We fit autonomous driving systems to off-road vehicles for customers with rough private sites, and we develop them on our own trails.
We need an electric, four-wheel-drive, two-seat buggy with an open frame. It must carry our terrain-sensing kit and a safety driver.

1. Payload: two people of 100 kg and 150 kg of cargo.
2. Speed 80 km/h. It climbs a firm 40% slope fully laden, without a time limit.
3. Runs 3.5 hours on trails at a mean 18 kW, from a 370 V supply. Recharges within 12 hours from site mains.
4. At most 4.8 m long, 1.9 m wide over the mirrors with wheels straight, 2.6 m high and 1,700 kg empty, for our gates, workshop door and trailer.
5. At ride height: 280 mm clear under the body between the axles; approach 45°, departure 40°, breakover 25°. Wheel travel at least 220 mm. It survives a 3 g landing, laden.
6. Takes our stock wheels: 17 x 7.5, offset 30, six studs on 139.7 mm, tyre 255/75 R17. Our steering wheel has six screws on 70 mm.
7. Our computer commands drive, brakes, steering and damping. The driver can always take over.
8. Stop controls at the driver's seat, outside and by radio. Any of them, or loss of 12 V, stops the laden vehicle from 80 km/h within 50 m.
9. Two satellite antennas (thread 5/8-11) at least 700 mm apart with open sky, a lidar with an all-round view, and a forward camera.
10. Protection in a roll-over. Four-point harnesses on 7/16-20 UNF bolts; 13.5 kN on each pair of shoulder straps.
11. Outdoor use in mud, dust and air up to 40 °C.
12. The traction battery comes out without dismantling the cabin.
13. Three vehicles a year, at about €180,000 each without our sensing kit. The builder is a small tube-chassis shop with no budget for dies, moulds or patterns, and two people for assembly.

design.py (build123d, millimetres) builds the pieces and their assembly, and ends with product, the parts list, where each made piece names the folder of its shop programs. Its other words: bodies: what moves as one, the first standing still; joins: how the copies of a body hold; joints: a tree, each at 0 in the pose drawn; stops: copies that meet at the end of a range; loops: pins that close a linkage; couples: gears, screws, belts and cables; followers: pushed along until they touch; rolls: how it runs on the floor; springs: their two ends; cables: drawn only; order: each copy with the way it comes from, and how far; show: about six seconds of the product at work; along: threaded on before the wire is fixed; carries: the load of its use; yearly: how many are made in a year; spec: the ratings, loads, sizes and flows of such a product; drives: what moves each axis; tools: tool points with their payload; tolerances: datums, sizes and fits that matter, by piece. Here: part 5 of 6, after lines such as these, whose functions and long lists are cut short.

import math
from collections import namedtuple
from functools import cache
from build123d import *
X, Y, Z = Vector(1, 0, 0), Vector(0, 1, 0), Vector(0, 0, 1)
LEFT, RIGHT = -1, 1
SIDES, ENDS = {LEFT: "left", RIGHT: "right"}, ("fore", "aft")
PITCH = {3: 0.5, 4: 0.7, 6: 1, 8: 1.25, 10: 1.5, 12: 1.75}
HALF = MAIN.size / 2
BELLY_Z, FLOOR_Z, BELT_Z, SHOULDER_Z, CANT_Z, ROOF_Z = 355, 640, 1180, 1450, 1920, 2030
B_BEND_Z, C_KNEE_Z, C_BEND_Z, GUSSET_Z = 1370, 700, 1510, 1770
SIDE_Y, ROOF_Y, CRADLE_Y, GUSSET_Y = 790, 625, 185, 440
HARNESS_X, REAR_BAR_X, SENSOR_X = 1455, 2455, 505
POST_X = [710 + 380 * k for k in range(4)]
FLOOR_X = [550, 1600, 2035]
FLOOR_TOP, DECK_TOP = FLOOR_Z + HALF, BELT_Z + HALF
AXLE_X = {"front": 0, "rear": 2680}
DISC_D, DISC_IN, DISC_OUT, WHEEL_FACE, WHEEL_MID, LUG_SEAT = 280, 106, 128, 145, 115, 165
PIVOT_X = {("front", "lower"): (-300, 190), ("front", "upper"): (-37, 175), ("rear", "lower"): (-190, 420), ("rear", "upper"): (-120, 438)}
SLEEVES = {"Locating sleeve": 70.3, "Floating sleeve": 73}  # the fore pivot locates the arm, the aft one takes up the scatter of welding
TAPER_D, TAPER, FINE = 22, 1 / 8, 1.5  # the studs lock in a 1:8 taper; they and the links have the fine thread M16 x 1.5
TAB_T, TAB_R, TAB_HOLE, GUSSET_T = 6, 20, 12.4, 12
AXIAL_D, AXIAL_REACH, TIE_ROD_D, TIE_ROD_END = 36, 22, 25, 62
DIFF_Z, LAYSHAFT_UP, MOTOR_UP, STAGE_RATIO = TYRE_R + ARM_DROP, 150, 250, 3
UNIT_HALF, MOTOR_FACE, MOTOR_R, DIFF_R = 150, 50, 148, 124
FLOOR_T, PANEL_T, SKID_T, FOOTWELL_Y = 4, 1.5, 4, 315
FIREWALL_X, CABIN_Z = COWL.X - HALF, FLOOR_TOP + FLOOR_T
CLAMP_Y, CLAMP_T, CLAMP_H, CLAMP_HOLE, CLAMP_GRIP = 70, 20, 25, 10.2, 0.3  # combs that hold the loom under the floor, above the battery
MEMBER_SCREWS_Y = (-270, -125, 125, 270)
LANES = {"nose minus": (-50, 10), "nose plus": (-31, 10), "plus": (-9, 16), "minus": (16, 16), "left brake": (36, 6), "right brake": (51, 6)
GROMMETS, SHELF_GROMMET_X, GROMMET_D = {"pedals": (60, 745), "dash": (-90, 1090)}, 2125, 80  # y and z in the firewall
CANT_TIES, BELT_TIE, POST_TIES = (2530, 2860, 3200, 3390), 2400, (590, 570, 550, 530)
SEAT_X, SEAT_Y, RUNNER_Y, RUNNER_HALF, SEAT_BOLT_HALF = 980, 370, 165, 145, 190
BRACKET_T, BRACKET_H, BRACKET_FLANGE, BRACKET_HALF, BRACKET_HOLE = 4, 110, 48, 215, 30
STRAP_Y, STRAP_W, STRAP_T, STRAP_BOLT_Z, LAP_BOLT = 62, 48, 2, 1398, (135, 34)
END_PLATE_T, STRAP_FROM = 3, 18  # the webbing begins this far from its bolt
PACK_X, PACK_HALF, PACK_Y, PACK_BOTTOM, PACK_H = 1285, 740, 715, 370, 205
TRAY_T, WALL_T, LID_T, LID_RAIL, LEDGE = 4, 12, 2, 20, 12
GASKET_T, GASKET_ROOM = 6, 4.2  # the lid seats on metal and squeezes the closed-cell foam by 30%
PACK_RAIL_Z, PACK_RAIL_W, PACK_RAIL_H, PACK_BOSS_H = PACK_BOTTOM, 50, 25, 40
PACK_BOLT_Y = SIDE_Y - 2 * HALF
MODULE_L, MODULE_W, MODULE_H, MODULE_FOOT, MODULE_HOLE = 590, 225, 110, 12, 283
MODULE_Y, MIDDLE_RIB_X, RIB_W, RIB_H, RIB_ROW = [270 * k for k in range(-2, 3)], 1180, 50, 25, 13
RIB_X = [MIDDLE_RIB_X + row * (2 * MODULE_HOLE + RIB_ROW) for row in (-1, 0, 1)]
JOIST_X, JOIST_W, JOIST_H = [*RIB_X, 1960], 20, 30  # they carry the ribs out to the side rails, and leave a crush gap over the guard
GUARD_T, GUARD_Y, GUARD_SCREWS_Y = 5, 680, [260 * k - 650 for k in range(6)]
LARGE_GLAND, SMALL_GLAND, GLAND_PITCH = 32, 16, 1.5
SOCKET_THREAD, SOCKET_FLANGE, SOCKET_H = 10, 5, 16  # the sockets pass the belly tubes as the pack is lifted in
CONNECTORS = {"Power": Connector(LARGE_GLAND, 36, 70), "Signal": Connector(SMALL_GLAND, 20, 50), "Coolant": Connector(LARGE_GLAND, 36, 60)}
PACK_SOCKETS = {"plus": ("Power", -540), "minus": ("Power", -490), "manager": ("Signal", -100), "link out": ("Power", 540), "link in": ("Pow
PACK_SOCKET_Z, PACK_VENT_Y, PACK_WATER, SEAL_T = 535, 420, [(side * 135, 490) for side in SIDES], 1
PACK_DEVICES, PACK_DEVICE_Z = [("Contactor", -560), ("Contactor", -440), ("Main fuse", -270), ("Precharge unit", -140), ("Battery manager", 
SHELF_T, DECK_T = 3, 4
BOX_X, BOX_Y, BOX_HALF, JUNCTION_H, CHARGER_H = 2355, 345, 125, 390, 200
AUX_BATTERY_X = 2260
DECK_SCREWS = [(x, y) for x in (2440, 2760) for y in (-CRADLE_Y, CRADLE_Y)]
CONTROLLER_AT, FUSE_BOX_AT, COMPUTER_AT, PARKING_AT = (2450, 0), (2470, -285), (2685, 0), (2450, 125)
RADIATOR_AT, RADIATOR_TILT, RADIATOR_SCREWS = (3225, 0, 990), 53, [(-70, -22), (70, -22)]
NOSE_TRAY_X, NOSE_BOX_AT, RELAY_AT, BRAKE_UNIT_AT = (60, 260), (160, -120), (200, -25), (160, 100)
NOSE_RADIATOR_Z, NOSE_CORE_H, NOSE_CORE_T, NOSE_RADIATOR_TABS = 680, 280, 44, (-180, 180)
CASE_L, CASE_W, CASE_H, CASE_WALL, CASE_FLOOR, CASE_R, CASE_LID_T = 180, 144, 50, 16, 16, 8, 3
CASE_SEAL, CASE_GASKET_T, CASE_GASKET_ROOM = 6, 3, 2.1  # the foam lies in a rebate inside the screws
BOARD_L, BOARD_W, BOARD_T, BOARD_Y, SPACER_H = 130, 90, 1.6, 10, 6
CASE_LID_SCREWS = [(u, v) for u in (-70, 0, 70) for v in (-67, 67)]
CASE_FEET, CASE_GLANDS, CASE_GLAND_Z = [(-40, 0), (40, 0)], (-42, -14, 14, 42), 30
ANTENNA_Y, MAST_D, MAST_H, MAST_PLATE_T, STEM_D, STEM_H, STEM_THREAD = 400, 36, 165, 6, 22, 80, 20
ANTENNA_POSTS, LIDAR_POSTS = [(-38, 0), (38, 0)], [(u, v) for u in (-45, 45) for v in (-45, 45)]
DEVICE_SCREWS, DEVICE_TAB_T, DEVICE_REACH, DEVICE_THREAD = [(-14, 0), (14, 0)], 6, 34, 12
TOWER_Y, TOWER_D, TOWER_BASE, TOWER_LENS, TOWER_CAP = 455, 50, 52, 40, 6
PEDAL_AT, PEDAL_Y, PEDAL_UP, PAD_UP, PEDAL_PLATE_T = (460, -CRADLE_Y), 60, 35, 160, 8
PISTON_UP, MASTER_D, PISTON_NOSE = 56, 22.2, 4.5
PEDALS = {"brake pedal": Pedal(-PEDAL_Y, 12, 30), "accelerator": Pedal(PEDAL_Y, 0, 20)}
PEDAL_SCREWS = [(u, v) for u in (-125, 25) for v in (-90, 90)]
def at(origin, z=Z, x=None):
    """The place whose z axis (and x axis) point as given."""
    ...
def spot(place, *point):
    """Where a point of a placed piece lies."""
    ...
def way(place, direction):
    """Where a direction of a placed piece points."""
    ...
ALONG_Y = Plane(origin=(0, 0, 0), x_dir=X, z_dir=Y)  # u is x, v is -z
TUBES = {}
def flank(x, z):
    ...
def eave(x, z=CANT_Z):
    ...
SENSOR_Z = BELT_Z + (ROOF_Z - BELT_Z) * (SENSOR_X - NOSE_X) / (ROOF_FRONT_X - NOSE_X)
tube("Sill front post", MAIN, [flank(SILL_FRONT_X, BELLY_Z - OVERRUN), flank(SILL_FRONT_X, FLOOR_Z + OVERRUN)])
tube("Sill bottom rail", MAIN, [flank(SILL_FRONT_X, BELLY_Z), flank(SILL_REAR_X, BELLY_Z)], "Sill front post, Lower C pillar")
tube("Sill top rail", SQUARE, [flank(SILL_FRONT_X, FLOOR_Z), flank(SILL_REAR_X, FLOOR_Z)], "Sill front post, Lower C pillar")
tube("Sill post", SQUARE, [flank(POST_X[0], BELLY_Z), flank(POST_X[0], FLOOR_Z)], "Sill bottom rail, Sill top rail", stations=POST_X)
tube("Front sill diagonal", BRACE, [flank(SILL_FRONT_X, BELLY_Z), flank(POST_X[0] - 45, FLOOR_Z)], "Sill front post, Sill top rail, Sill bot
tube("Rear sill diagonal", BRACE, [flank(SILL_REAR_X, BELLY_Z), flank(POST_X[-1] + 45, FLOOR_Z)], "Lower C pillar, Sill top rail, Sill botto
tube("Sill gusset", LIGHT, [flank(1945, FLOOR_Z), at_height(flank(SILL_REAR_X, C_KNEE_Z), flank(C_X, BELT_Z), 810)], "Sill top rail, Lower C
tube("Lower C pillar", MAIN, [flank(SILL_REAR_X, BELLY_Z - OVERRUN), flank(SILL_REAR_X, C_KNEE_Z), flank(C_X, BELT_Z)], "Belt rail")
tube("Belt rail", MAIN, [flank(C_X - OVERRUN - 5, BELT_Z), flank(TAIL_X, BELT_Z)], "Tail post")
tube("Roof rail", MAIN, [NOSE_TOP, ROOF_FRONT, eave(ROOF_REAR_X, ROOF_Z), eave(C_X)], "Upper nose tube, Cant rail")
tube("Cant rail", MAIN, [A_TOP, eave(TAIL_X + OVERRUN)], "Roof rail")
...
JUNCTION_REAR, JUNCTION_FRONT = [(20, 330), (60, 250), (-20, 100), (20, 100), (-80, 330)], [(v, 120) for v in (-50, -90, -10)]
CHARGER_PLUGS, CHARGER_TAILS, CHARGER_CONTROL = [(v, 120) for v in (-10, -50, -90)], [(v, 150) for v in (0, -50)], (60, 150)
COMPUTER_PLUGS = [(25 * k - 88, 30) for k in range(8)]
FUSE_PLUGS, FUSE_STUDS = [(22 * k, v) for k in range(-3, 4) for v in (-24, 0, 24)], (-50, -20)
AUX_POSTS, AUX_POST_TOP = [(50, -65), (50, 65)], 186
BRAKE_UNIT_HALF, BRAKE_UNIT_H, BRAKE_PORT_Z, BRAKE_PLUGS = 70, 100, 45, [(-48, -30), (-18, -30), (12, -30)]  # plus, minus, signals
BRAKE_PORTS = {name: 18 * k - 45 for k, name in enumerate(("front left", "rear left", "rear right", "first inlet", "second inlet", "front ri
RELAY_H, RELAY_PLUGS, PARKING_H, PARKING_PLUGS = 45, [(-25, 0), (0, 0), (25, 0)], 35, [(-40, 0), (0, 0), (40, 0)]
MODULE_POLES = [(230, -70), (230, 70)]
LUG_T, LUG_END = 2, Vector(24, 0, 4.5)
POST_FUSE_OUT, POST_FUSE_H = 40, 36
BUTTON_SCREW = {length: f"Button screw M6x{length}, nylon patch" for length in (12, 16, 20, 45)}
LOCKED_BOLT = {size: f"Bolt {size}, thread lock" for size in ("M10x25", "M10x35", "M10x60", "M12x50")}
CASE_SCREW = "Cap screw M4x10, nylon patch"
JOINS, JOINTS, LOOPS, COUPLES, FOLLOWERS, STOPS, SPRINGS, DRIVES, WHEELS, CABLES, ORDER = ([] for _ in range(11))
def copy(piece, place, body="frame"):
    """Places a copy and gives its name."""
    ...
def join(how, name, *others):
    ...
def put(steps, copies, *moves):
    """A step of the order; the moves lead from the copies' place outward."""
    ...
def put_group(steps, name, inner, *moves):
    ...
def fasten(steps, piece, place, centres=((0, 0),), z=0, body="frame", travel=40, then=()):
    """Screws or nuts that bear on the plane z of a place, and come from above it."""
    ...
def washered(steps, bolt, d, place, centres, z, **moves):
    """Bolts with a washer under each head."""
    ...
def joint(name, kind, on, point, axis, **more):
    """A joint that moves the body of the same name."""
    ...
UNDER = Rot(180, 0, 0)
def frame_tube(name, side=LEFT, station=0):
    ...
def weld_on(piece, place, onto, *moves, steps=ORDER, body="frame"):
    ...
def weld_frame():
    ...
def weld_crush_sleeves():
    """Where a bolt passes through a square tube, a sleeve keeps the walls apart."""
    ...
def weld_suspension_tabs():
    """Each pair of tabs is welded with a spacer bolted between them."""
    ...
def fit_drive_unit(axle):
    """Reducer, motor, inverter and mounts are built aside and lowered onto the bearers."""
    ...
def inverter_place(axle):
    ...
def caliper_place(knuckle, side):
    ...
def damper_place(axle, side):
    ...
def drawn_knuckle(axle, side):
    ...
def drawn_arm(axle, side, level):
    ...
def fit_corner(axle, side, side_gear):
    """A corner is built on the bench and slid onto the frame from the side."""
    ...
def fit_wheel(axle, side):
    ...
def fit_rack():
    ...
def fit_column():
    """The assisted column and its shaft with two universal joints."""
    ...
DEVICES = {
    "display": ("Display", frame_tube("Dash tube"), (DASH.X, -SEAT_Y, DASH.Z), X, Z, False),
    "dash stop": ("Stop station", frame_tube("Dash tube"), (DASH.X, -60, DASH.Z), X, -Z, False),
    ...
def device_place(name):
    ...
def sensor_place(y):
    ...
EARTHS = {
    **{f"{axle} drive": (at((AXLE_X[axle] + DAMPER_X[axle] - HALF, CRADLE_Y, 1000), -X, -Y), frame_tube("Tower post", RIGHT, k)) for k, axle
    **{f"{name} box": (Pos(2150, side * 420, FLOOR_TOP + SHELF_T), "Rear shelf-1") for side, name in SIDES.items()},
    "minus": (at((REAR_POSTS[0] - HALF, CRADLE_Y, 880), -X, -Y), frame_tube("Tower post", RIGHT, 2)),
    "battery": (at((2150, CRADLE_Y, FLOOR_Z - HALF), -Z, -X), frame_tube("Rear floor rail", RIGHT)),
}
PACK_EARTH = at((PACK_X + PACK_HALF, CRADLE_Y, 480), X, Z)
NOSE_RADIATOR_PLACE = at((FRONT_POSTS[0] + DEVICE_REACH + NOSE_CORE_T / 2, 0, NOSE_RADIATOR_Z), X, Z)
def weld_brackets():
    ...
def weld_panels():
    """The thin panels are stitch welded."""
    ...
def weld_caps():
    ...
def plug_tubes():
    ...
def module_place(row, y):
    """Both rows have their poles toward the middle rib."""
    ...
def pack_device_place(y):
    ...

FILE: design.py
def fit_battery():
    steps, ledges, rails, inside, top, up = [], [], [], PACK_BOTTOM + TRAY_T, PACK_BOTTOM + PACK_H, Z * 300
    tray = put(steps, copy("Battery tray", Pos(PACK_X, 0, PACK_BOTTOM) * Rot(0, 0, 90)))
    for piece, x in zip(("End rib", "Middle rib", "End rib"), RIB_X):
        weld_on(piece, Pos(x, 0, inside) * Rot(0, 0, 90), [tray], up, steps=steps)
    rear = Plane.YZ.offset(PACK_X + PACK_HALF - WALL_T).location
    walls = [weld_on("Battery front wall", Plane.YZ.offset(PACK_X - PACK_HALF).location, [tray], up, steps=steps), weld_on("Battery rear wall", rear, [tray], up, steps=steps)]
    for side in SIDES:
        rail = weld_on("Lid rail", Pos(PACK_X, side * (PACK_IN - LID_RAIL / 2), top - LID_RAIL), [tray, *walls], up, steps=steps)
        ledges.append(weld_on("Side ledge", Pos(PACK_X, side * (SEAL_Y - LEDGE / 2), top - GASKET_ROOM - LEDGE), [rail], up, steps=steps))
        rails.append(weld_on("Battery side rail", at((sum(POST_X) / 4, side * (PACK_Y + PACK_RAIL_W / 2), PACK_RAIL_Z), Z, X * side), [tray], Y * side * 100, steps=steps))
    for x in JOIST_X:
        weld_on("Battery joist", at((x, 0, PACK_BOTTOM), -Z, Y), [tray, *rails], Z * -100, steps=steps)
    for end, wall in zip((-1, 1), walls):
        weld_on("End ledge", Pos(PACK_X + end * (SEAL_X - LEDGE / 2), 0, top - GASKET_ROOM - LEDGE) * Rot(0, 0, 90), [wall, *ledges], up, steps=steps)
    weld_on("Battery earth boss", PACK_EARTH, walls[1:], X * 40, steps=steps)
    put(steps, [copy(piece, pack_device_place(y)) for piece, y in PACK_DEVICES], X * -20, up)
    fasten(steps, "Bonded seal", rear, PACK_DEVICE_SCREWS, WALL_T)
    fasten(steps, BUTTON_SCREW[20], rear, PACK_DEVICE_SCREWS, WALL_T + SEAL_T)
    fasten(steps, "Battery vent", rear, [(PACK_VENT_Y, PACK_SOCKET_Z)], WALL_T)
    sockets = [(kind, rear * Pos(y, PACK_SOCKET_Z, WALL_T)) for kind, y in PACK_SOCKETS.values()] + [("Coolant", at((PACK_X - PACK_HALF, y, z), -X)) for y, z in PACK_WATER]
    for kind, place in sockets:
        fasten(steps, f"{kind} socket", place)
    put(steps, [join("glue", copy("Cold plate", module_place(row, 0) * Pos(0, 0, -RIB_H)), tray) for row in (-1, 1)], up)
    modules = [module_place(row, y) for row in (-1, 1) for y in MODULE_Y]
    put(steps, [copy("Battery module", place) for place in modules], up)
    put(steps, [copy("Cap screw M8x25", place * Pos(s * MODULE_HOLE, 0, MODULE_FOOT)) for place in modules for s in (-1, 1)], up)
    put(steps, copy("Battery gasket", Pos(PACK_X, 0, top - GASKET_ROOM)), up)
    put(steps, copy("Battery lid", Pos(PACK_X, 0, top)), up)
    fasten(steps, BUTTON_SCREW[12], Pos(PACK_X, 0, top), LID_SCREWS, LID_T)
    fit_terminal(steps, "Ring terminal", lug_place(PACK_EARTH))
    put(steps, copy("Belly guard", Pos(0, 0, PACK_BOTTOM - JOIST_H - GUARD_T)), Z * -100)
    from_below(steps, BUTTON_SCREW[16], GUARD_SCREWS, PACK_BOTTOM - JOIST_H - GUARD_T)
    put_group(ORDER, "battery", steps, Z * -300)
    washered(ORDER, LOCKED_BOLT["M12x50"], 12, UNDER, [(x, side * PACK_BOLT_Y) for x in POST_X for side in SIDES], -PACK_RAIL_Z, travel=80)
    for kind, place in sockets:
        fasten(ORDER, f"{kind} plug", place, travel=90, then=[Z * -300 if kind == "Coolant" else Y * math.copysign(800, place.position.Y)])


PEDAL_PLACE = Pos(*PEDAL_AT, CABIN_Z + PEDAL_UP)
CLAMP_X, CLAMP_Z = sorted([*FLOOR_X, SEAT_X - SEAT_BOLT_HALF, SEAT_X + SEAT_BOLT_HALF]), FLOOR_Z - HALF


def from_below(steps, piece, centres, z, then=()):
    fasten(steps, piece, UNDER, [(x, -y) for x, y in centres], -z, travel=100, then=then)


def fit_floor():
    put(ORDER, [join("snap", copy("Grommet", at((FIREWALL_X - PANEL_T, y, z), X)), "Firewall-1") for y, z in GROMMETS.values()], X * 500)
    for side, place in ((LEFT, Pos(0, 0, FLOOR_TOP)), (RIGHT, Pos(0, 0, CABIN_Z) * UNDER)):
        put(ORDER, copy("Floor panel", place), Z * 10, Y * -side * 100, (180, 0, 575), X * 3200)
    inner = [(x, y) for x in FLOOR_X[:2] for y in MEMBER_SCREWS_Y[1:3]]
    fasten(ORDER, BUTTON_SCREW[20], Location(), [centre for side in SIDES for centre in floor_screws(side) if centre not in inner], CABIN_Z)
    fasten(ORDER, BUTTON_SCREW[20], Location(), inner, CABIN_Z, then=[X * 150, Y * -1000])
    box, pedals = copy("Pedal box", PEDAL_PLACE), []
    for name, (y, lean, swing) in PEDALS.items():
        pedals.append(copy("Pedal", PEDAL_PLACE * Pos(0, y) * Rot(0, lean, 0), name))
        joint(name, "hinge", "frame", spot(PEDAL_PLACE, 0, y, 0), -Y, range=[0, swing], holds_by=[box, pedals[-1]])  # return springs inside the unit
        STOPS.extend({"joint": name, "at": angle, "between": [pedals[-1], box]} for angle in (0, swing))
    y, lean, swing = PEDALS["brake pedal"]
    nose = PEDAL_PLACE * at((piston_x(lean), y, PISTON_UP), -X)
    piston = copy("Master piston", nose, joint("master piston", "slide", "frame", nose.position, -X, range=[0, piston_x(lean) - piston_x(lean - swing) + 0.5]))
    FOLLOWERS.append({"joint": "master piston", "between": [piston, pedals[0]], "toward": -1})
    put(ORDER, [box, piston, *pedals], Z * 10, X * 500, Y * -800)
    from_below(ORDER, BUTTON_SCREW[20], shifted(PEDAL_SCREWS, PEDAL_AT), FLOOR_TOP - PEDAL_PLATE_T, [X * -25, Z * -300])


def fit_seat(side):
    steps, base = [], Pos(SEAT_X, side * SEAT_Y, CABIN_Z)
    put(steps, copy("Seat", base * Pos(0, 0, BRACKET_H)))
    brackets = [base * at(Y * s * (RUNNER_Y + BRACKET_HOLE), Z, Y * s) for s in (-1, 1)]
    put(steps, [copy("Seat bracket", place) for place in brackets], Z * -60)
    washered(steps, "Bolt M8x20", 8, base * UNDER, [(u * RUNNER_HALF, v * RUNNER_Y) for u in (-1, 1) for v in (-1, 1)], BRACKET_T - BRACKET_H)
    put_group(ORDER, f"{SIDES[side]} seat", steps, Z * 20, X * -100, Z * 130, X * -90, Y * side * 800)
    feet = [(u * SEAT_BOLT_HALF, v * (RUNNER_Y + 2 * BRACKET_HOLE)) for u in (-1, 1) for v in (-1, 1)]
    for u, v in feet:
        washered(ORDER, "Bolt M8x70", 8, base, [(u, v)], BRACKET_T, travel=72, then=[X * (170 if u > 0 else -100), Y * side * 900])
    fasten(ORDER, "Lock nut M8", base * UNDER, feet, FLOOR_T + 2 * HALF)
    for s, bracket in zip((-1, 1), brackets):
        lap = bracket * Pos(0, -s * LAP_BOLT[0])
        shoulder = Pos(0, side * SEAT_Y + s * STRAP_Y)
        fit_strap("Lap strap" if s == side else "Buckle strap", lap, at((0, 0, LAP_BOLT[1]), X, Y), BRACKET_T, at((LAP_OUT + STRAP_T, 0, 220), X, Z), [X * 500])
        fit_strap("Shoulder strap", shoulder, at((HARNESS_X + HALF, 0, STRAP_BOLT_Z), X, Y), TAB_T, STRAP_FALL * Pos(ADJUSTER_DOWN, 0), off=[X * -200, Y * side * 800])
        put(ORDER, copy("Harness tongue", shoulder * Pos(STRAP_TIP + Z * STRAP_T)), Z * 100)


def fit_strap(piece, place, anchor, t, adjuster, then=(), off=()):
    """A steel end plate is bolted to a wall t thick; its webbing goes through the seat's slot."""
    anchor = place * anchor
    fasten(ORDER, "Harness end plate", anchor, z=t, then=then)
    fasten(ORDER, "Anchor bolt", anchor, z=t + END_PLATE_T, then=[X * 500])
    fasten(ORDER, "Anchor lock nut", anchor * UNDER, travel=20, then=then)
    ORDER.append({"put": [copy(piece, place)], "in_place": "threaded"})
    fasten(ORDER, "Harness adjuster", place * adjuster, travel=30, then=off)


def box_place(side):
    return at((BOX_X, side * BOX_Y, FLOOR_TOP + SHELF_T), Z, X * side)


CASE_PLACE, FUSE_BOX_PLACE, COMPUTER_PLACE, PARKING_PLACE = (Pos(*centre, DECK_TOP + DECK_T) for centre in (CONTROLLER_AT, FUSE_BOX_AT, COMPUTER_AT, PARKING_AT))
NOSE_BOX_PLACE, RELAY_PLACE, BRAKE_UNIT_PLACE = (Pos(*centre, DECK_TOP + SHELF_T) for centre in (NOSE_BOX_AT, RELAY_AT, BRAKE_UNIT_AT))
AUX_BATTERY_PLACE = Pos(AUX_BATTERY_X, 0, FLOOR_TOP + SHELF_T)


def fit_power_boxes():
    put(ORDER, [copy("Fuse box", NOSE_BOX_PLACE), copy("Steering relay", RELAY_PLACE), copy("Brake unit", BRAKE_UNIT_PLACE)], Z * 200)
    from_below(ORDER, BUTTON_SCREW[12], NOSE_DEVICE_SCREWS, DECK_TOP)
    put(ORDER, join("snap", copy("Shelf grommet", Pos(SHELF_GROMMET_X, 0, FLOOR_TOP)), "Rear shelf-1"), Z * -100, X * 60, Z * -300)
    put(ORDER, copy("Auxiliary battery", AUX_BATTERY_PLACE), (5, 0, 10), Y * -1000)
    for piece, side in (("Junction box", LEFT), ("Charger", RIGHT)):
        put(ORDER, copy(piece, box_place(side)), (40, 0, 10), Y * side * 700)
    for centres in (box_screws(LEFT), box_screws(RIGHT), shifted(CASE_FEET, (AUX_BATTERY_X, 0))):
        from_below(ORDER, BUTTON_SCREW[12], centres, FLOOR_TOP)


def lug_place(boss):
    return boss * Pos(0, 0, EARTH_BAR.height)


PLUS_POST, MINUS_POST = (AUX_BATTERY_PLACE * Pos(*post, AUX_POST_TOP) * Rot(0, 0, turn) for post, turn in zip(AUX_POSTS, (0, 90)))


def fit_terminal(steps, piece, place):
    fasten(steps, piece, place, travel=20)
    fasten(steps, BUTTON_SCREW[12], place, z=LUG_T, travel=20)


def fit_terminals():
    fit_terminal(ORDER, "Post fuse", PLUS_POST)
    for place in (MINUS_POST, *[lug_place(boss) for boss, _ in EARTHS.values()]):
        fit_terminal(ORDER, "Ring terminal", place)


def fit_loom():
    centres = [(x, side * CLAMP_Y) for x in CLAMP_X for side in SIDES]
    put(ORDER, [copy("Loom clamp", at((x + CLAMP_T / 2, 0, CLAMP_Z), -X, Y)) for x in CLAMP_X], Z * -300)
    from_below(ORDER, "Clamp sleeve", centres, CLAMP_Z)
    washered(ORDER, BUTTON_SCREW[45], 6, UNDER, centres, CLAMP_H - CLAMP_Z, travel=100)


def fit_rear_bay():
    steps = []
    put(steps, copy("Deck tray", Pos(0, 0, DECK_TOP)))
    put(steps, [copy("Controller case", CASE_PLACE), copy("Fuse box", FUSE_BOX_PLACE), copy("Computer", COMPUTER_PLACE), copy("Parking brake module", PARKING_PLACE)], Z * 100)
    from_below(steps, BUTTON_SCREW[12], DECK_DEVICE_SCREWS, DECK_TOP)
    fasten(steps, "Small gland", CASE_PLACE * Plane.XZ.location, [(x, CASE_GLAND_Z) for x in CASE_GLANDS], CASE_W / 2)
    fasten(steps, "Board spacer", CASE_PLACE, BOARD_SCREWS, CASE_FLOOR)
    put(steps, copy("Controller board", CASE_PLACE * Pos(0, BOARD_Y, CASE_FLOOR + SPACER_H)), Z * 60)
    fasten(steps, "Cap screw M3x12", CASE_PLACE, BOARD_SCREWS, CASE_FLOOR + SPACER_H + BOARD_T)
    put(steps, copy("Controller gasket", CASE_PLACE * Pos(0, 0, CASE_H - CASE_GASKET_ROOM)), Z * 60)
    put(steps, copy("Controller lid", CASE_PLACE * Pos(0, 0, CASE_H)), Z * 60)
    fasten(steps, CASE_SCREW, CASE_PLACE, CASE_LID_SCREWS, CASE_H + CASE_LID_T)
    put_group(ORDER, "electronics tray", steps, Z * 20, X * 210, Z * 800)
    fasten(ORDER, BUTTON_SCREW[20], Location(), DECK_SCREWS, DECK_TOP + DECK_T)
    fans = [copy("Radiator fan", RADIATOR_PLACE * Pos(0, s * 96)) for s in (-1, 1)]  # they turn inside their unit
    put(ORDER, [copy("Radiator", RADIATOR_PLACE), copy("Fan guard", RADIATOR_PLACE), *fans], X * 500)
    for side in SIDES:
        put(ORDER, [copy(BUTTON_SCREW[16], RADIATOR_PLACE * at((u, side * (RADIATOR_HALF + DEVICE_TAB_T), w), Y * side)) for u, w in RADIATOR_SCREWS], Y * side * 40)


def fit_nose_radiator():
    fans = [copy("Nose fan", NOSE_RADIATOR_PLACE * Pos(*centre)) for centre in NOSE_FANS]  # they turn inside their unit
    put(ORDER, [copy("Nose radiator", NOSE_RADIATOR_PLACE), *fans], Z * 900)
    for side in SIDES:
        places = [NOSE_RADIATOR_PLACE * at((u, side * (NOSE_RADIATOR_HALF + DEVICE_TAB_T), w), Y * side) for u, w in NOSE_RADIATOR_SCREWS]
        put(ORDER, [copy(BUTTON_SCREW[16], place) for place in places], way(places[0], Z * 100))


def tie_leads():
    ties = [("Rail tie", at(eave(x), X, Y), frame_tube("Cant rail")) for x in CANT_TIES] + [("Rail tie", at(flank(BELT_TIE, BELT_Z), X, Z), frame_tube("Belt rail"))]
    ties += [("Post tie", at(flank(x, z), Z, -X), frame_tube("Sill post", LEFT, k)) for k, (x, z) in enumerate(zip(POST_X, POST_TIES))]
    ORDER.append({"put": [join("tie", copy(piece, place), tube_copy) for piece, place, tube_copy in ties], "in_place": "tied"})


def fit_devices():
    lenses = [(f"{colour} lens", Pos(0, 0, TOWER_BASE + k * TOWER_LENS)) for k, colour in enumerate(("Green", "Amber", "Red"))]
    # buttons and knobs move inside their bought units
    parts = {"Stop station": [("Emergency stop button", Pos(0, 28))], "Isolator": [("Isolator knob", Pos(0, 70))], "Signal tower base": [*lenses, ("Signal tower cap", Pos(0, 0, TOWER_BASE + 3 * TOWER_LENS))],
             "Side mirror": [("Side mirror glass", Pos(0, 0, 26))], "Inside mirror": [("Inside mirror glass", ALONG_Y.offset(60).location)]}
    ways = {"display": [Z * 150, X * -1200], "dash stop": [Z * -100, X * 1500], "parking switch": [Z * -100, X * 1500]}
    for name, (piece, *_) in DEVICES.items():
        place = device_place(name)
        put(ORDER, [copy(piece, place), *[copy(part, place * where) for part, where in parts.get(piece, [])]], way(place, Z * 40), *[X * 100, Z * 250] * (name == "overflow tank"))
        fasten(ORDER, BUTTON_SCREW[16], place * UNDER, DEVICE_SCREWS, DEVICE_TAB_T, travel=20, then=ways.get(name, []))


def fit_roof_sensors():
    for y in (-ANTENNA_Y, 0, ANTENNA_Y):
        base, posts, steps = sensor_place(y), ANTENNA_POSTS if y else LIDAR_POSTS, []
        top = base * Pos(0, 0, MAST_H + MAST_PLATE_T)
        fasten(ORDER, "Sensor post", base, posts)
        fasten(ORDER, BUTTON_SCREW[16], base * UNDER, posts, DEVICE_TAB_T, travel=20, then=[Y * math.copysign(60, y), Z * 300] if y else [])
        put(steps, copy("Antenna plate" if y else "Lidar plate", base * Pos(0, 0, MAST_H)))
        put(steps, [copy(piece, top) for piece in (["Antenna stem"] if y else ["Lidar", "Lidar window", "Lidar cap"])], Z * 50)
        fasten(steps, BUTTON_SCREW[16], top * UNDER, [(0, 0)] if y else DEVICE_SCREWS, MAST_PLATE_T)
        put_group(ORDER, f"sensor head at {y}", steps, Z * 50)
        fasten(ORDER, BUTTON_SCREW[16], top, posts, travel=20)
        if y:
            put(ORDER, [copy(piece, top * Pos(0, 0, STEM_H)) for piece in ("Satellite antenna", "Antenna radome")], Z * 50)


def fit_skid_plates():
    for x in AXLE_X.values():
        put(ORDER, copy("Skid plate", Pos(x, 0, BELLY_Z - HALF - SKID_T)), Z * -100)
        from_below(ORDER, BUTTON_SCREW[20], shifted(SKID_HOLES, (x, 0)), BELLY_Z - HALF - SKID_T)


# ---------------------------------------------------------------- cables and hoses

ORANGE, RED, SHEATH, BRAID = "#f0400e plastic", "red plastic", "black rubber", "stainless steel"
HOSE_D, LOOM_Z, LANE_Y = 18, DECK_TOP + 125, {lane: y for lane, (y, _) in LANES.items()}
RISER_X = FIREWALL_X - 20  # leads and brake lines climb ahead of the firewall


def cable(d, finish, *route):
    """A cable through corners, each bent as gently as its neighbours allow; a name in the route changes the body that carries it."""
    body, bodies, points = "frame", [], []
    for item in route:
        if isinstance(item, str):
            body = item
        else:
            bodies.append(body)
            points.append(Vector(item))
    runs = [b - a for a, b in zip(points, points[1:])]
    ways = [run.normalized() for run in runs]
    halves = [0, *[math.radians(a.get_angle(b)) / 2 for a, b in zip(ways, ways[1:])], 0]
    room = [(run.length - 4) / max(math.tan(a) + math.tan(b), 1e-6) for run, a, b in zip(runs, halves, halves[1:])]
    through = [(bodies[0], points[0], ways[0])]
    for k in range(1, len(runs)):
        r, a, b = min(room[k - 1], room[k], 12 * d), ways[k - 1], ways[k]
        middle = points[k] + (b - a).normalized() * (r / math.cos(halves[k]) - r)
        through += [(bodies[k], points[k] - a * (r * math.tan(halves[k])), a), (bodies[k], middle, (a + b).normalized()), (bodies[k], points[k] + b * (r * math.tan(halves[k])), b)]
    through.append((bodies[-1], points[-1], ways[-1]))
    CABLES.append({"d": d, "finish": finish, "through": [[on, [round(c, 2) for c in p], [round(c, 4) for c in u]] for on, p, u in through]})


def inverter_port(axle, side, u, v):
    return spot(inverter_place(axle), u, side * UNIT_HALF, v)


def motor_port(axle, u, v):
    return Vector(AXLE_X[axle] + u, -UNIT_HALF, DIFF_Z + MOTOR_UP + v)


def box_port(side, face, port):
    return spot(box_place(side), face * (BOX_HALF + PLUG_H), *port)


def out_of(port, *offset):
    return [port, port + Vector(*offset)]


def into(port, *offset):
    return out_of(port, *offset)[::-1]


def top_plug(place, centre, height, reach=50):
    return out_of(spot(place, *centre, height + PLUG_H), Z * reach)


def fuse_plug(k):
    return top_plug(FUSE_BOX_PLACE, FUSE_PLUGS[k], 60)


def nose_plug(k, reach=50):
    return top_plug(NOSE_BOX_PLACE, FUSE_PLUGS[k], 60, reach)

def computer_plug(k, reach):
    return out_of(spot(COMPUTER_PLACE, COMPUTER_PLUGS[k][0], -130 - PLUG_H, COMPUTER_PLUGS[k][1]), Y * -reach)


def device_port(name, point, offset):
    return into(spot(device_place(name), point), way(device_place(name), offset))


def under_floor(lane, rear, front):
    y, d = LANES[lane]
    return [(x, y, CLAMP_Z - d / 2) for x in (rear, front)]


def along_sill(k):
    """Forward behind the left sill's posts, sagging between the ties."""
    ties = [Vector(x, HALF + 6 + 6 * k - SIDE_Y, z) for x, z in zip(POST_X, POST_TIES)][::-1]
    sags = [p for a, b in zip(ties, ties[1:]) for p in (a - X * 30, (a + b) / 2 - Z * (15 + 20 * k), b + X * 30)]
    return [ties[0] + X * 60, *sags, ties[-1] - X * 60]


def through_firewall(name, aside, up=0):
    """Rearward through a grommet."""
    y, z = GROMMETS[name]
    return [(FIREWALL_X + reach, y + aside, z + up) for reach in (-35, 45)]


def to_dash(aside, up):
    return [(RISER_X, GROMMETS["dash"][0] + aside, LOOM_Z), *through_firewall("dash", aside, up)]


def pack_socket(name, reach):
    """Into a socket from inside the pack."""
    return into(Vector(PACK_X + PACK_HALF - SOCKET_THREAD, PACK_SOCKETS[name][1], PACK_SOCKET_Z), X * -reach)


def pack_plug(name, reach):
    kind, y = PACK_SOCKETS[name]
    return out_of(Vector(PACK_X + PACK_HALF + CONNECTORS[kind].length, y, PACK_SOCKET_Z), X * reach)


def pack_port(k, *point):
    return spot(pack_device_place(PACK_DEVICES[k][1]), *point)


def wire_battery():
    """Ten modules in series, parted in the middle by the service link; then fuse, contactors and sockets."""
    def pole(row, k, end):
        return spot(module_place(row, MODULE_Y[k]), MODULE_POLES[0][0], row * end * MODULE_POLES[0][1], MODULE_H + 13)

    for row in (-1, 1):
        for k in range(4):
            cable(15, ORANGE, pole(row, k, 1) + Y * 11, pole(row, k + 1, -1) - Y * 11)
        sockets = [spot(module_place(row, y), 0, 0, MODULE_H) for y in MODULE_Y]
        for a, b in zip(sockets, sockets[1:]):
            cable(5, SHEATH, *out_of(a + Y * 20, Z * 30), *into(b - Y * 20, Z * 30))
        cable(5, SHEATH, *out_of(sockets[-1] + Y * 20, Z * (40 - 10 * row)), (1850, 500 - 10 * row, 525), *into(pack_port(4, 20 * row - 60, 0, 45), X * -90))
    cable(15, ORANGE, *out_of(pole(1, 4, 1) + X * 11, X * 550), *pack_socket("link out", 80))
    cable(18, ORANGE, *pack_plug("link out", 70), *pack_plug("link in", 70)[::-1])
    cable(15, ORANGE, *out_of(pole(-1, 4, 1) + Y * 11, Y * 64), *pack_socket("link in", 200))
    cable(15, ORANGE, *out_of(pole(1, 0, -1) + X * 11, X * 550), *into(pack_port(0, 14, 0, 92), X * -80))
    cable(15, ORANGE, *out_of(pole(-1, 0, -1) - Y * 11, Y * -64), (1805, -685, 540), (1805, -300, 555), *into(pack_port(2, -47, 0, 44), X * -140))
    cable(15, ORANGE, *out_of(pack_port(2, 47, 0, 44), X * -120), *into(pack_port(1, -14, 0, 92), X * -72))
    for k, u in ((2, -12), (1, 12)):
        cable(4, ORANGE, *out_of(pack_port(3, u, 12, 36), X * -30), (1945, -300, 485 + 10 * k), *into(pack_port(k, *((47, 8, 36) if k == 2 else (14, 6, 82))), Z * 40))
    for k, y in ((0, 29), (1, 29), (3, 25)):
        cable(4, SHEATH, *out_of(pack_port(4, 60 + 10 * k, 55, 25), Z * (24 - 2 * k)), *into(pack_port(k, 0, y, 25), Z * 50))
    cable(8, SHEATH, *out_of(pack_port(4, 20, 55, 25), Z * 60), (1920, 240, 550), *pack_socket("manager", 100))
    cable(8, SHEATH, *pack_plug("manager", 295), (2345, -100, 1120), (2335, -120, LOOM_Z), *fuse_plug(2)[::-1])


def wire_traction():
    for k, pole in enumerate(("plus", "minus")):
        y, back = PACK_SOCKETS[pole][1], 25 * k
        cable(15, ORANGE, *out_of(pack_port(k, -14 + 28 * k, 0, 92), X * -65), *pack_socket(pole, 157))
        cable(18, ORANGE, *pack_plug(pole, 165 + back), (2272 + back, y, 690), (2215 + back, y, 860), (2310 + back, y, 1075 - back),
              (2619 - 2 * back, y, 1075 - back), *into(box_port(LEFT, -1, JUNCTION_REAR[k]), X * (125 - 2 * back)))
        gland, lane = box_port(LEFT, -1, JUNCTION_REAR[2 + k]), LANE_Y[pole]
        cable(16, ORANGE, *out_of(gland, X * 85), (2590, gland.Y, 960), *into(inverter_port("rear", LEFT, SUPPLY_X[k], HIGH_PORT), Y * (gland.Y + UNIT_HALF)))
        cable(16, ORANGE, *out_of(box_port(LEFT, 1, JUNCTION_FRONT[k]), X * (-74 + 18 * k)), (2142 + 18 * k, lane, 785), *under_floor(pole, SHELF_GROMMET_X, 250), (250, lane, 720), (220 - 20 * k, lane, 1020),
              (220 - 20 * k, -280 + 25 * k, 1020), *into(inverter_port("front", LEFT, SUPPLY_X[k], HIGH_PORT), Y * (-130 + 25 * k)))
    cable(12, ORANGE, *out_of(box_port(LEFT, 1, JUNCTION_FRONT[2]), X * -85), *into(box_port(RIGHT, -1, CHARGER_PLUGS[0]), X * -85))
    for axle in AXLE_X:
        for u in PHASES:
            cable(16, ORANGE, *out_of(inverter_port(axle, LEFT, u, LOW_PORT), Y * -70), *into(motor_port(axle, u, MOTOR_PHASE_UP), Y * -70))
        cable(6, SHEATH, *out_of(inverter_port(axle, LEFT, RESOLVER_X, HIGH_PORT), Y * -30), motor_port(axle, 66, 70) - Y * 30, *into(motor_port(axle, 0, 0), Y * -30))


def wire_low_voltage():
    plus, minus = spot(PLUS_POST, -POST_FUSE_OUT, 0, POST_FUSE_H), MINUS_POST.position + Z * (LUG_T + 3.5)
    studs = [spot(FUSE_BOX_PLACE, u, -40 - PLUG_H, 26) for u in FUSE_STUDS]
    for k, (post, finish) in enumerate(((plus - (16, 0, 10), RED), (minus - (9, 0, 12), SHEATH))):
        cable(10, finish, *out_of(box_port(RIGHT, -1, CHARGER_PLUGS[k + 1]), X * (15 * k - 60)), (2180, 170, post.Z), (2180, post.Y, post.Z), post)
    cable(10, RED, *out_of(plus, Z * 225), (2320, -640, 1116), (2320, -700, 980), *device_port("main isolator", (15, 100, 18), Y * 60))
    cable(10, RED, *device_port("main isolator", (-15, 100, 18), Y * 60)[::-1], (2380, -690, 986), (2420, -600, 1232), *into(studs[0], Y * -60))
    cable(10, SHEATH, *out_of(minus, Z * 250), (2450, -100, 1130), (2450, -400, 1130), *into(studs[1], Y * -60))
    cable(8, RED, *fuse_plug(0), (2370, -270, LOOM_Z + 35), *device_port("auxiliary isolator", (15, 100, 18), Y * 50))
    cable(8, RED, *device_port("auxiliary isolator", (-15, 100, 18), Y * 65)[::-1], (2600, -215, LOOM_Z + 30), *computer_plug(1, 60)[::-1])
    cable(8, SHEATH, *fuse_plug(20), (2635, -240, LOOM_Z), *computer_plug(2, 80)[::-1])
    for k, x in enumerate(CASE_GLANDS):
        inside = [spot(CASE_PLACE, x, BOARD_Y - BOARD_W / 2 + 5, CASE_FLOOR + SPACER_H + BOARD_T + 5), spot(CASE_PLACE, x, -50, CASE_GLAND_Z)]
        gland = spot(CASE_PLACE, x, 0, CASE_GLAND_Z)
        cable(8, SHEATH, *inside, gland + Y * (FUSE_BOX_AT[1] + 40 + PLUG_H))
    cable(6, SHEATH, *fuse_plug(8), (2580, -200, LOOM_Z), *computer_plug(0, 46)[::-1])
    for side, k in ((LEFT, 18), (RIGHT, 19)):
        cable(5, SHEATH, *fuse_plug(k), *[(2560, 150, LOOM_Z)] * (side == RIGHT), (2680, side * 400, LOOM_Z - 70), *to_damper("rear", side, -1))
    cable(6, SHEATH, *fuse_plug(7), (2380, 300, LOOM_Z), (2540, 405, 1150), *into(box_port(RIGHT, 1, CHARGER_CONTROL), X * 50))
    cable(7, SHEATH, *fuse_plug(17), (2540, 250, LOOM_Z - 20), (2640, 260, 1100), *into(inverter_port("rear", RIGHT, 0, HIGH_PORT), Y * 80))
    cable(6, SHEATH, *fuse_plug(15), (2554, -370, LOOM_Z), (2554, -350, 1130), *into(box_port(LEFT, -1, JUNCTION_REAR[4]), X * 60))
    cable(6, SHEATH, *fuse_plug(9), (2470, -720, 1230), *[flank(BELT_TIE + reach, BELT_Z) + Y * (HALF + 3) for reach in (45, -45)], *device_port("rear stop", (0, 66, 25), Y * 60))
    cable(6, SHEATH, *fuse_plug(12), (2498, -420, 1380), *device_port("receiver", (0, -12, 17), Y * -50))
    cable(7, SHEATH, *fuse_plug(13), (2850, -240, 1290), *device_port("pump", (50, 0, 55), X * 60))
    cable(7, SHEATH, *fuse_plug(14), (2850, -200, 1290), (3100, -100, 1220), *into(spot(RADIATOR_PLACE, -106, 0, 40), way(RADIATOR_PLACE, X * -70)))
    for side, k in ((LEFT, 10), (RIGHT, 11)):  # up behind the left C pillar and back under the cant rail
        lane, under = Y * 2.5 * side, CANT_Z - HALF - 3
        pillar = [(2330, -700, 1240), (2285, -755, 1300), (2285, -755, C_BEND_Z), (2310, -660, 1740), (2420, -585, 1880)]
        slung = [eave(x, under) for x in (CANT_TIES[0] - 60, CANT_TIES[1] + 30)] + [eave(sum(CANT_TIES[1:3]) / 2, under - 15)] + [eave(x, under) for x in (CANT_TIES[2] - 30, CANT_TIES[3] + 40)]
        tail = [(3480, -580, 1890), (3490, -570, 1985)]
        cable(5, SHEATH, *fuse_plug(k), *[Vector(p) + lane for p in pillar + slung + tail], *[(3510, 300, 1950)] * (side == RIGHT), *device_port(f"{SIDES[side]} tower", (-TOWER_D / 2, 0, 24), X * -50))
    # along the left cant rail to the roof sensors
    for k, y in enumerate((-ANTENNA_Y, 0, ANTENNA_Y)):
        head = sensor_place(y) * Pos(0, 0, MAST_H + MAST_PLATE_T)
        end = [spot(head, 80, 0, 0), *into(spot(head, 40, 0, STEM_H + 7), Z * -40)] if y else into(spot(head, 52, 0, 9), X * 28)
        cable(6, SHEATH, *to_roof(k, 585), (585, -520, SENSOR_Z - 7 * k), (585, y, SENSOR_Z - 7 * k), *end)
    cable(6, SHEATH, *to_roof(3, 500), *device_port("camera", (-130, 10, 30), X * -350))
    cable(6, SHEATH, *to_roof(4, 0)[:-2], (2230, -590, 1878), (2327, -570, 1878), (2327, -520, 1870), *device_port("radio", (0, -12, 25), Y * -50))


def wire_nose():
    """12 V comes under the floor and the signals along the left sill; the nose's fuse box hands them on."""
    for k, (lane, finish) in enumerate((("nose plus", RED), ("nose minus", SHEATH))):
        stud, y = spot(NOSE_BOX_PLACE, FUSE_STUDS[k], -40 - PLUG_H, 26), LANE_Y[lane]
        cable(10, finish, *fuse_plug(1 + 3 * k), (2330, y, LOOM_Z), (2335, y, 1120), *under_floor(lane, 2400, RISER_X - 10), (RISER_X - 10, y, 700), (RISER_X, y, 1000), (250 - 15 * k, -240, 1130), *into(stud, Y * -70))
    for k in range(2):
        cable(6, SHEATH, *fuse_plug(3 + 3 * k), (2330, -560 + 8 * k, 1250), (2300, -700 + 8 * k, 1110), (2165, -745 + 8 * k, 780), (2165, -745 + 8 * k, 500), *along_sill(k),
              (531, -750, 600 - 8 * k), (531, -270, 600 - 8 * k), (RISER_X, -260 - 8 * k, 600), (RISER_X, -260 - 8 * k, LOOM_Z), *nose_plug(18 - 3 * k)[::-1])
    # the steering motor's plus passes its relay; its return and CAN share a lead
    supply, coil, load = [top_plug(RELAY_PLACE, centre, RELAY_H, 65) for centre in RELAY_PLUGS]
    cable(10, RED, *nose_plug(7), *supply[::-1])
    cable(5, SHEATH, *nose_plug(14), *coil[::-1])
    for start, finish, aside in ((load, RED, 20), (nose_plug(13), SHEATH, 8)):
        cable(10, finish, *start, *to_dash(aside, 0), *into(spot(COLUMN_PLACE, ASSIST_PLUG + Z * (aside - 14)), Y * 80))
    cable(6, SHEATH, *nose_plug(19), *to_dash(-22, 0), (540, -210, 1300), *device_port("display", (100, 30, 14), X * 60))
    cable(6, SHEATH, *nose_plug(20), *to_dash(-13, 0), *device_port("dash stop", (0, 66, 25), Y * 50))
    cable(6, SHEATH, *nose_plug(17), *to_dash(-4, 0), *device_port("parking switch", (0, 50, 15), Y * 60))
    cable(6, SHEATH, *nose_plug(16), (272, 0, LOOM_Z + 20), (268, 0, 900), *through_firewall("pedals", -15, -15), *into(spot(PEDAL_PLACE, 0, PEDAL_Y + 14, 0), Y * 37))
    for centre, (d, finish, k, reach) in zip(BRAKE_PLUGS, ((8, RED, 5, 90), (8, SHEATH, 6, 115), (6, SHEATH, 10, 105))):
        cable(d, finish, *nose_plug(k, reach), *top_plug(BRAKE_UNIT_PLACE, centre, BRAKE_UNIT_H, reach - 40)[::-1])
    cable(7, SHEATH, *nose_plug(8, 70), (60, 225, LOOM_Z + 20), *into(inverter_port("front", RIGHT, 0, HIGH_PORT), Y * 65))
    for side, k in ((LEFT, 3), (RIGHT, 2)):
        cable(5, SHEATH, *nose_plug(k), (50, side * 240, LOOM_Z), *to_damper("front", side, 1))
    cable(7, SHEATH, *nose_plug(1), (-168, 219, LOOM_Z - 40), *device_port("front pump", (50, 0, 55), X * 60))
    cable(7, SHEATH, *nose_plug(11, 80), (RISER_X, 280, LOOM_Z + 30), (RISER_X, 280, 370), *device_port("battery pump", (50, 0, 55), X * 40))
    for k, centre in zip((0, 4), NOSE_FANS):
        cable(6, SHEATH, *nose_plug(k), (-200, -40, LOOM_Z - 40), *into(spot(NOSE_RADIATOR_PLACE, *centre, 72), X * (60 - 5 * k)))


def wire_earths():
    """Each case that holds 370 V, and the 12 V minus, has its own strap to the frame."""
    def lug(place, reach):
        return out_of(spot(place, LUG_END), way(place, X * reach))

    def strap(name, reach, *route):
        cable(7, SHEATH, *lug(lug_place(EARTHS[name][0]), reach), *route)

    for axle, face in zip(AXLE_X, (-1, 1)):
        strap(f"{axle} drive", 100, (AXLE_X[axle] + face * INVERTER_HALF, 61, 1000))
    for name in SIDES.values():
        strap(f"{name} box", 56)
    strap("minus", 25, *lug(MINUS_POST, 25)[::-1])
    strap("battery", 76.5, spot(lug_place(PACK_EARTH), LUG_END))


def to_roof(k, front):
    corners = [(2310, -420, 1212), (2243, -745, 1212), (2243, -785, C_BEND_Z), (2243, -604, 1890)]
    return [*computer_plug(3 + k, 215 + 7 * k), *[Vector(p) + Vector(-3, 6, 0) * k for p in corners], (front, 6 * k - 604, 1890)]


def to_damper(axle, side, behind):
    """The lead passes the top eye's axis on its way to the valve."""
    place = damper_place(axle, side)
    return [place.position + (X * 110 * behind + Z * 40), f"{axle} {SIDES[side]} damper", *into(spot(place, RESERVOIR), way(place, Z * 70))]


def pipe_brakes():
    """Both circuits of the tandem cylinder pass the brake unit; each hose follows an upper wishbone to its caliper."""
    def from_unit(name):
        port = spot(BRAKE_UNIT_PLACE, BRAKE_UNIT_HALF + PLUG_H, BRAKE_PORTS[name], BRAKE_PORT_Z)
        return [port, (RISER_X, port.Y, port.Z), (RISER_X, port.Y, 900)]

    for k, inlet in enumerate(("first inlet", "second inlet")):
        port, (ahead, behind) = spot(PEDAL_PLACE, 36 * k - 114, 16 - PEDAL_Y, PISTON_UP), through_firewall("pedals", 15 * k, 12)
        cable(6, BRAID, *from_unit(inlet), ahead, (port.X, *behind[1:]), port)
    supply, *bridges = [top_plug(PARKING_PLACE, centre, PARKING_H, 75) for centre in PARKING_PLUGS]
    cable(8, SHEATH, *fuse_plug(5), *supply[::-1])
    for axle, side in ((axle, side) for axle in AXLE_X for side in SIDES):
        corner, knuckle, arm = f"{axle} {SIDES[side]}", drawn_knuckle(axle, side), drawn_arm(axle, side, "upper")
        leg = TUBES[leg_name(axle, "upper", "aft" if axle == "front" else "fore")].points
        on_arm = [spot(arm, leg[0] + (leg[1] - leg[0]) * share + Z * side * 24) for share in (0.25, 0.8)]
        if axle == "front":
            run = [(262, 20, 748), (262, -140, 748)] if side == LEFT else [(262, 150, 770)]
        else:
            run = [*under_floor(f"{SIDES[side]} brake", 2300, RISER_X + 10)[::-1], (2440, side * 110, 614), (2480, side * 140, 760)]
        swivel = [spot(knuckle, -side * x, y, z) for x, y, z in ((0, 175, -30), (110, 140, 20), (CALIPER_PORT.X, 0, 25), CALIPER_PORT)]
        cable(6, BRAID, *from_unit(corner), *run, (on_arm[0].X, side * 230, 760), f"{corner} upper arm", *on_arm, f"{corner} upright", *swivel)
        if axle == "rear":  # the parking brake's lead is tied to the hose
            motor, beside = spot(caliper_place(knuckle, side), PARKING_PLUG), Z * 7
            cable(6, SHEATH, *bridges[side == LEFT], (2530, 260 if side == RIGHT else -380, LOOM_Z + 10), (2530, 260 if side == RIGHT else -350, 1130), (2545, side * 232, 800), f"{corner} upper arm",
                  *[p + beside for p in on_arm], f"{corner} upright", *[p + beside for p in swivel[:2]], *into(motor, way(knuckle, Z * -35)))


def pipe_coolant():
    """Three circuits, so that no motor's heat reaches the cells. Each pump draws from its radiator's outlet tank, where the header tank joins."""
    def hose(*route):
        cable(HOSE_D, SHEATH, *route)

    def plate_port(x, y):
        return [Vector(x, y, z) for z in (PACK_BOTTOM + TRAY_T + RIB_H, PACK_WATER[0][1])]

    def pump_inlet(name, reach):
        return device_port(name, (-70, 0, 55), X * -reach)

    def pump_outlet(name, reach):
        return device_port(name, (-28, -62, 55), Y * -reach)[::-1]

    def tank_outlet(name, reach):
        return device_port(name, (0, 110, 50), Y * reach)[::-1]

    tails = [out_of(spot(RADIATOR_PLACE, -60, side * (RADIATOR_HALF - 62), -65), way(RADIATOR_PLACE, Z * -reach)) for side, reach in ((LEFT, 245), (RIGHT, 150))]
    nose = {name: out_of(spot(NOSE_RADIATOR_PLACE, *port, SPIGOT_H), X * 80) for name, port in NOSE_PORTS.items()}
    water = {axle: [into(inverter_port(axle, RIGHT, u, LOW_PORT), Y * (110 - 25 * k)) for k, u in enumerate(WATER_X)] for axle in AXLE_X}
    jacket = {axle: [into(motor_port(axle, *port), Y * (-125 + 30 * k)) for k, port in enumerate(MOTOR_PORTS)] for axle in AXLE_X}
    for axle, x in AXLE_X.items():
        hose(*water[axle][1][::-1], (x + 130, 235, 1115), (x + 130, -275, 1115), *jacket[axle][0])
    # rear: radiator, pump, charger, inverter, motor
    charger = [into(box_port(RIGHT, 1, tail), X * 85) for tail in CHARGER_TAILS]
    hose(*tails[1], (3070, 40, 840), (3090, -260, 840), (3093, -250, 920), *pump_inlet("pump", 60))
    hose(*pump_outlet("pump", 150), (2700, 60, 1090), (2580, 345, 1090), *charger[0])
    hose(*charger[1][::-1], *water["rear"][0])
    hose(*jacket["rear"][1][::-1], (2935, -255, 790), *tails[0][::-1])
    cable(12, SHEATH, *tank_outlet("header tank", 60), (2900, 250, 1230), (3110, 160, 1230), *into(spot(RADIATOR_PLACE, -115, 160, -22), way(RADIATOR_PLACE, X * -70)))
    cable(10, "white plastic", *tank_outlet("overflow tank", 36), (2445, -680, 1000), (2450, -640, 1290), (2580, -300, 1400), (2580, 150, 1400),
          *device_port("header tank", (48, 20, 50), X * 50))
    # front: upper core, pump, inverter, motor
    hose(*nose["drive out"], *pump_inlet("front pump", 65))
    hose(*pump_outlet("front pump", 65), (-168, 92, 1085), (190, 92, 1085), (190, 270, 985), *water["front"][0])
    hose(*jacket["front"][1][::-1], (-150, -225, 790), *nose["drive in"][::-1])
    # battery: lower core, pump, both cold plates
    inside = [Vector(PACK_X - PACK_HALF + SOCKET_THREAD, y, z) for y, z in PACK_WATER]
    outside = [out_of(Vector(PACK_X - PACK_HALF - CONNECTORS["Coolant"].length, y, z), X * -reach) for (y, z), reach in zip(PACK_WATER, (115, 65))]
    hose(*nose["battery out"], (-235, -105, 603), (250, -105, 603), (350, -60, 565), *pump_inlet("battery pump", 65))
    hose(*pump_outlet("battery pump", 100), *outside[0][::-1])
    hose(inside[0], *plate_port(700, inside[0].Y)[::-1])
    hose(*plate_port(1080, -405), *plate_port(1280, -405)[::-1])
    hose(*plate_port(1660, inside[1].Y), inside[1])
    hose(*outside[1], (420, -130, 590), (250, -130, 603), (-130, -130, 603), *nose["battery in"][::-1])
    for name, port in NOSE_FILLERS.items():
        cable(12, SHEATH, *tank_outlet(name, 40), *into(spot(NOSE_RADIATOR_PLACE, *port, -NOSE_CORE_T - SPIGOT_H), X * -70))


weld_frame()
weld_crush_sleeves()
weld_suspension_tabs()
weld_caps()
weld_panels()
weld_brackets()
plug_tubes()
fit_power_boxes()
fit_rack()
SIDE_GEARS = {axle: fit_drive_unit(axle) for axle in AXLE_X}
fit_floor()
fit_column()
for seat_side in SIDES:
    fit_seat(seat_side)
for corner_axle, gears in SIDE_GEARS.items():
    for corner_side, gear in gears.items():
        fit_corner(corner_axle, corner_side, gear)
fit_loom()
fit_battery()
fit_terminals()
fit_nose_radiator()
fit_devices()
fit_rear_bay()
fit_roof_sensors()
fit_skid_plates()
tie_leads()
for corner_axle in AXLE_X:
    for corner_side in SIDES:
        fit_wheel(corner_axle, corner_side)
wire_battery()
wire_traction()
wire_low_voltage()
wire_nose()
wire_earths()
pipe_brakes()
pipe_coolant()

# ---------------------------------------------------------------- pieces

S355, DC01, AL5052, AL6061 = "structural steel S355", "steel DC01", "aluminium 5052-H32", "aluminium 6061-T6"
BARE_STEEL, BLACK = "#6f6058 paint", "black paint"  # the frame is bare steel under clear lacquer


def folder(name):
    return name.lower().replace(" ", "_").replace("-", "_")


def made(material, finish, *names, **more):
    return {name: {"folder": folder(name), "material": material, "finish": finish, **more} for name in names}


def thread(d, start, end, male=False, pitch=None):
    return {"male": male, "d": d, "pitch": pitch or PITCH[d], "from": list(Vector(start)), "to": list(Vector(end))}


def tapped(centres, d, start, end, on=Plane.XY, **more):
    return [thread(d, on.from_local_coords((u, v, start)), on.from_local_coords((u, v, end)), **more) for u, v in centres]


def unit(sold_as, *parts):
    """A bought unit; parts: (name, material, finish, grams, threads...)."""
    return {name: {"bought": sold_as, "material": material, "finish": finish, "grams": grams} | ({"threads": threads} if threads else {})
            for name, material, finish, grams, *threads in parts}


def connector(kind, sold_as, material, finish, socket_grams, plug_grams):
    d = CONNECTORS[kind].d
    in_wall, ring_seat = thread(d, Z * 0, Z * -SOCKET_THREAD, True, GLAND_PITCH), thread(d, Z * SOCKET_FLANGE, Z * SOCKET_H, True, GLAND_PITCH)
    return (unit(f"{sold_as}: wall socket M{d} x 1.5 with O-ring", (f"{kind} socket", material, finish, socket_grams, in_wall, ring_seat))
            | unit(f"{sold_as}: plug with locking ring", (f"{kind} plug", material, finish, plug_grams, thread(d, Z * SOCKET_FLANGE, Z * (SOCKET_H + 3), pitch=GLAND_PITCH))))


AXIS = [(0, 0)]
FOOT, WIDE_FOOT = tapped(DEVICE_SCREWS, 6, 0, DEVICE_THREAD), tapped(CASE_FEET, 6, 0, DEVICE_THREAD)
STUD_THREAD = thread(16, Z * STUD_SHANK, Z * STUD_TIP, True, FINE)
PIECES = {
    **made(S355, BARE_STEEL, *[tube_piece(name, side) for name in FRAME_TUBES for side in TUBES[name].sides]),
    **made(S355, BARE_STEEL, *[leg_name(*arm, end) for arm in PIVOT_X for end in ENDS], *[tie_name(*arm) for arm in PIVOT_X]),
    **made(S355, BARE_STEEL, "Lower pivot tab", "Upper pivot tab", "Upper damper tab", "Lower damper tab", "Front arm gusset", "Rear arm gusset",
           "Front arm web", "Rear arm web", "Rack shelf", "Toe shelf", "Shelf knee", "Rail doubler", "Toe bar", "Pivot eye", "Ball joint cup"),
    **made(S355, "zinc steel", "Steering arm", "Drive mount"),
    **made("steel C45", "zinc steel", "Tie rod"),
    **made("alloy steel 42CrMo4", "zinc steel", *SLEEVES),  # tempered bar as sold, 30 HRC: they bear the pivot bolts' preload
    **made("acetal (POM)", "black plastic", "Pivot bush"),
    **made("alloy steel 42CrMo4", "zinc steel", "Hub", "Taper bush"),
    **made("aluminium 7075-T6", "aluminium", "Upright left", "Upright right"),
    **unit("press-in suspension ball joint for a 52 mm bore, stud with taper 22, 1:8, and M16 x 1.5, 39 degrees each way, sealed",
           ("Ball joint housing", "steel", "zinc steel", 290), ("Ball stud", "steel", "zinc steel", 340, STUD_THREAD)),
    **unit("internal circlip DIN 472 52 x 2", ("Ball joint circlip", "spring steel", "blackened steel", 9)),
    **unit("slotted spring pin ISO 8752 8 x 40, heavy duty, 42.76 kN", ("Spring pin", "spring steel", "blackened steel", 8.9)),
    **unit("track rod end M16 x 1.5, stud with taper 22, 1:8, 39 degrees each way, sealed",
           ("Track rod end", "steel", "zinc steel", 330, thread(16, X * 34, X * SHANK_TIP, True, FINE)), ("Track rod stud", "steel", "zinc steel", 340, STUD_THREAD)),
    **unit("axial ball joint M16 x 1.5 with spanner flats, sealed",
           ("Inner joint housing", "steel", "zinc steel", 190, thread(16, Z * -AXIAL_REACH, Z * (-AXIAL_REACH - 24), True, FINE)),
           ("Inner joint pin", "steel", "zinc steel", 180, thread(16, Z * PIN_THREAD, Z * SHANK_TIP, True, FINE))),
    **unit("double-row taper roller wheel bearing 54 x 96 x 51, sealed",
           ("Wheel bearing outer", "bearing steel", "steel", 800), ("Wheel bearing inner", "bearing steel", "steel", 650)),
    **unit("internal circlip 96 x 3", ("Bearing circlip", "spring steel", "blackened steel", 42)),
    **unit("knurled wheel stud M12 x 1.5, 10.9, knurl 13 for a 12.7 hole", ("Wheel stud", "steel", "zinc steel", 60, thread(12, Z * WHEEL_FACE, Z * (LUG_SEAT + 18), True, 1.5))),
    **unit("capped wheel nut M12 x 1.5", ("Wheel nut", "steel", "chrome", 45, thread(12, Z * 0, Z * 23, pitch=1.5))),
    **unit("self-locking flanged axle nut M24 x 1.5", ("Axle nut", "steel", "zinc steel", 110, thread(24, Z * 0, Z * 24, pitch=1.5))),
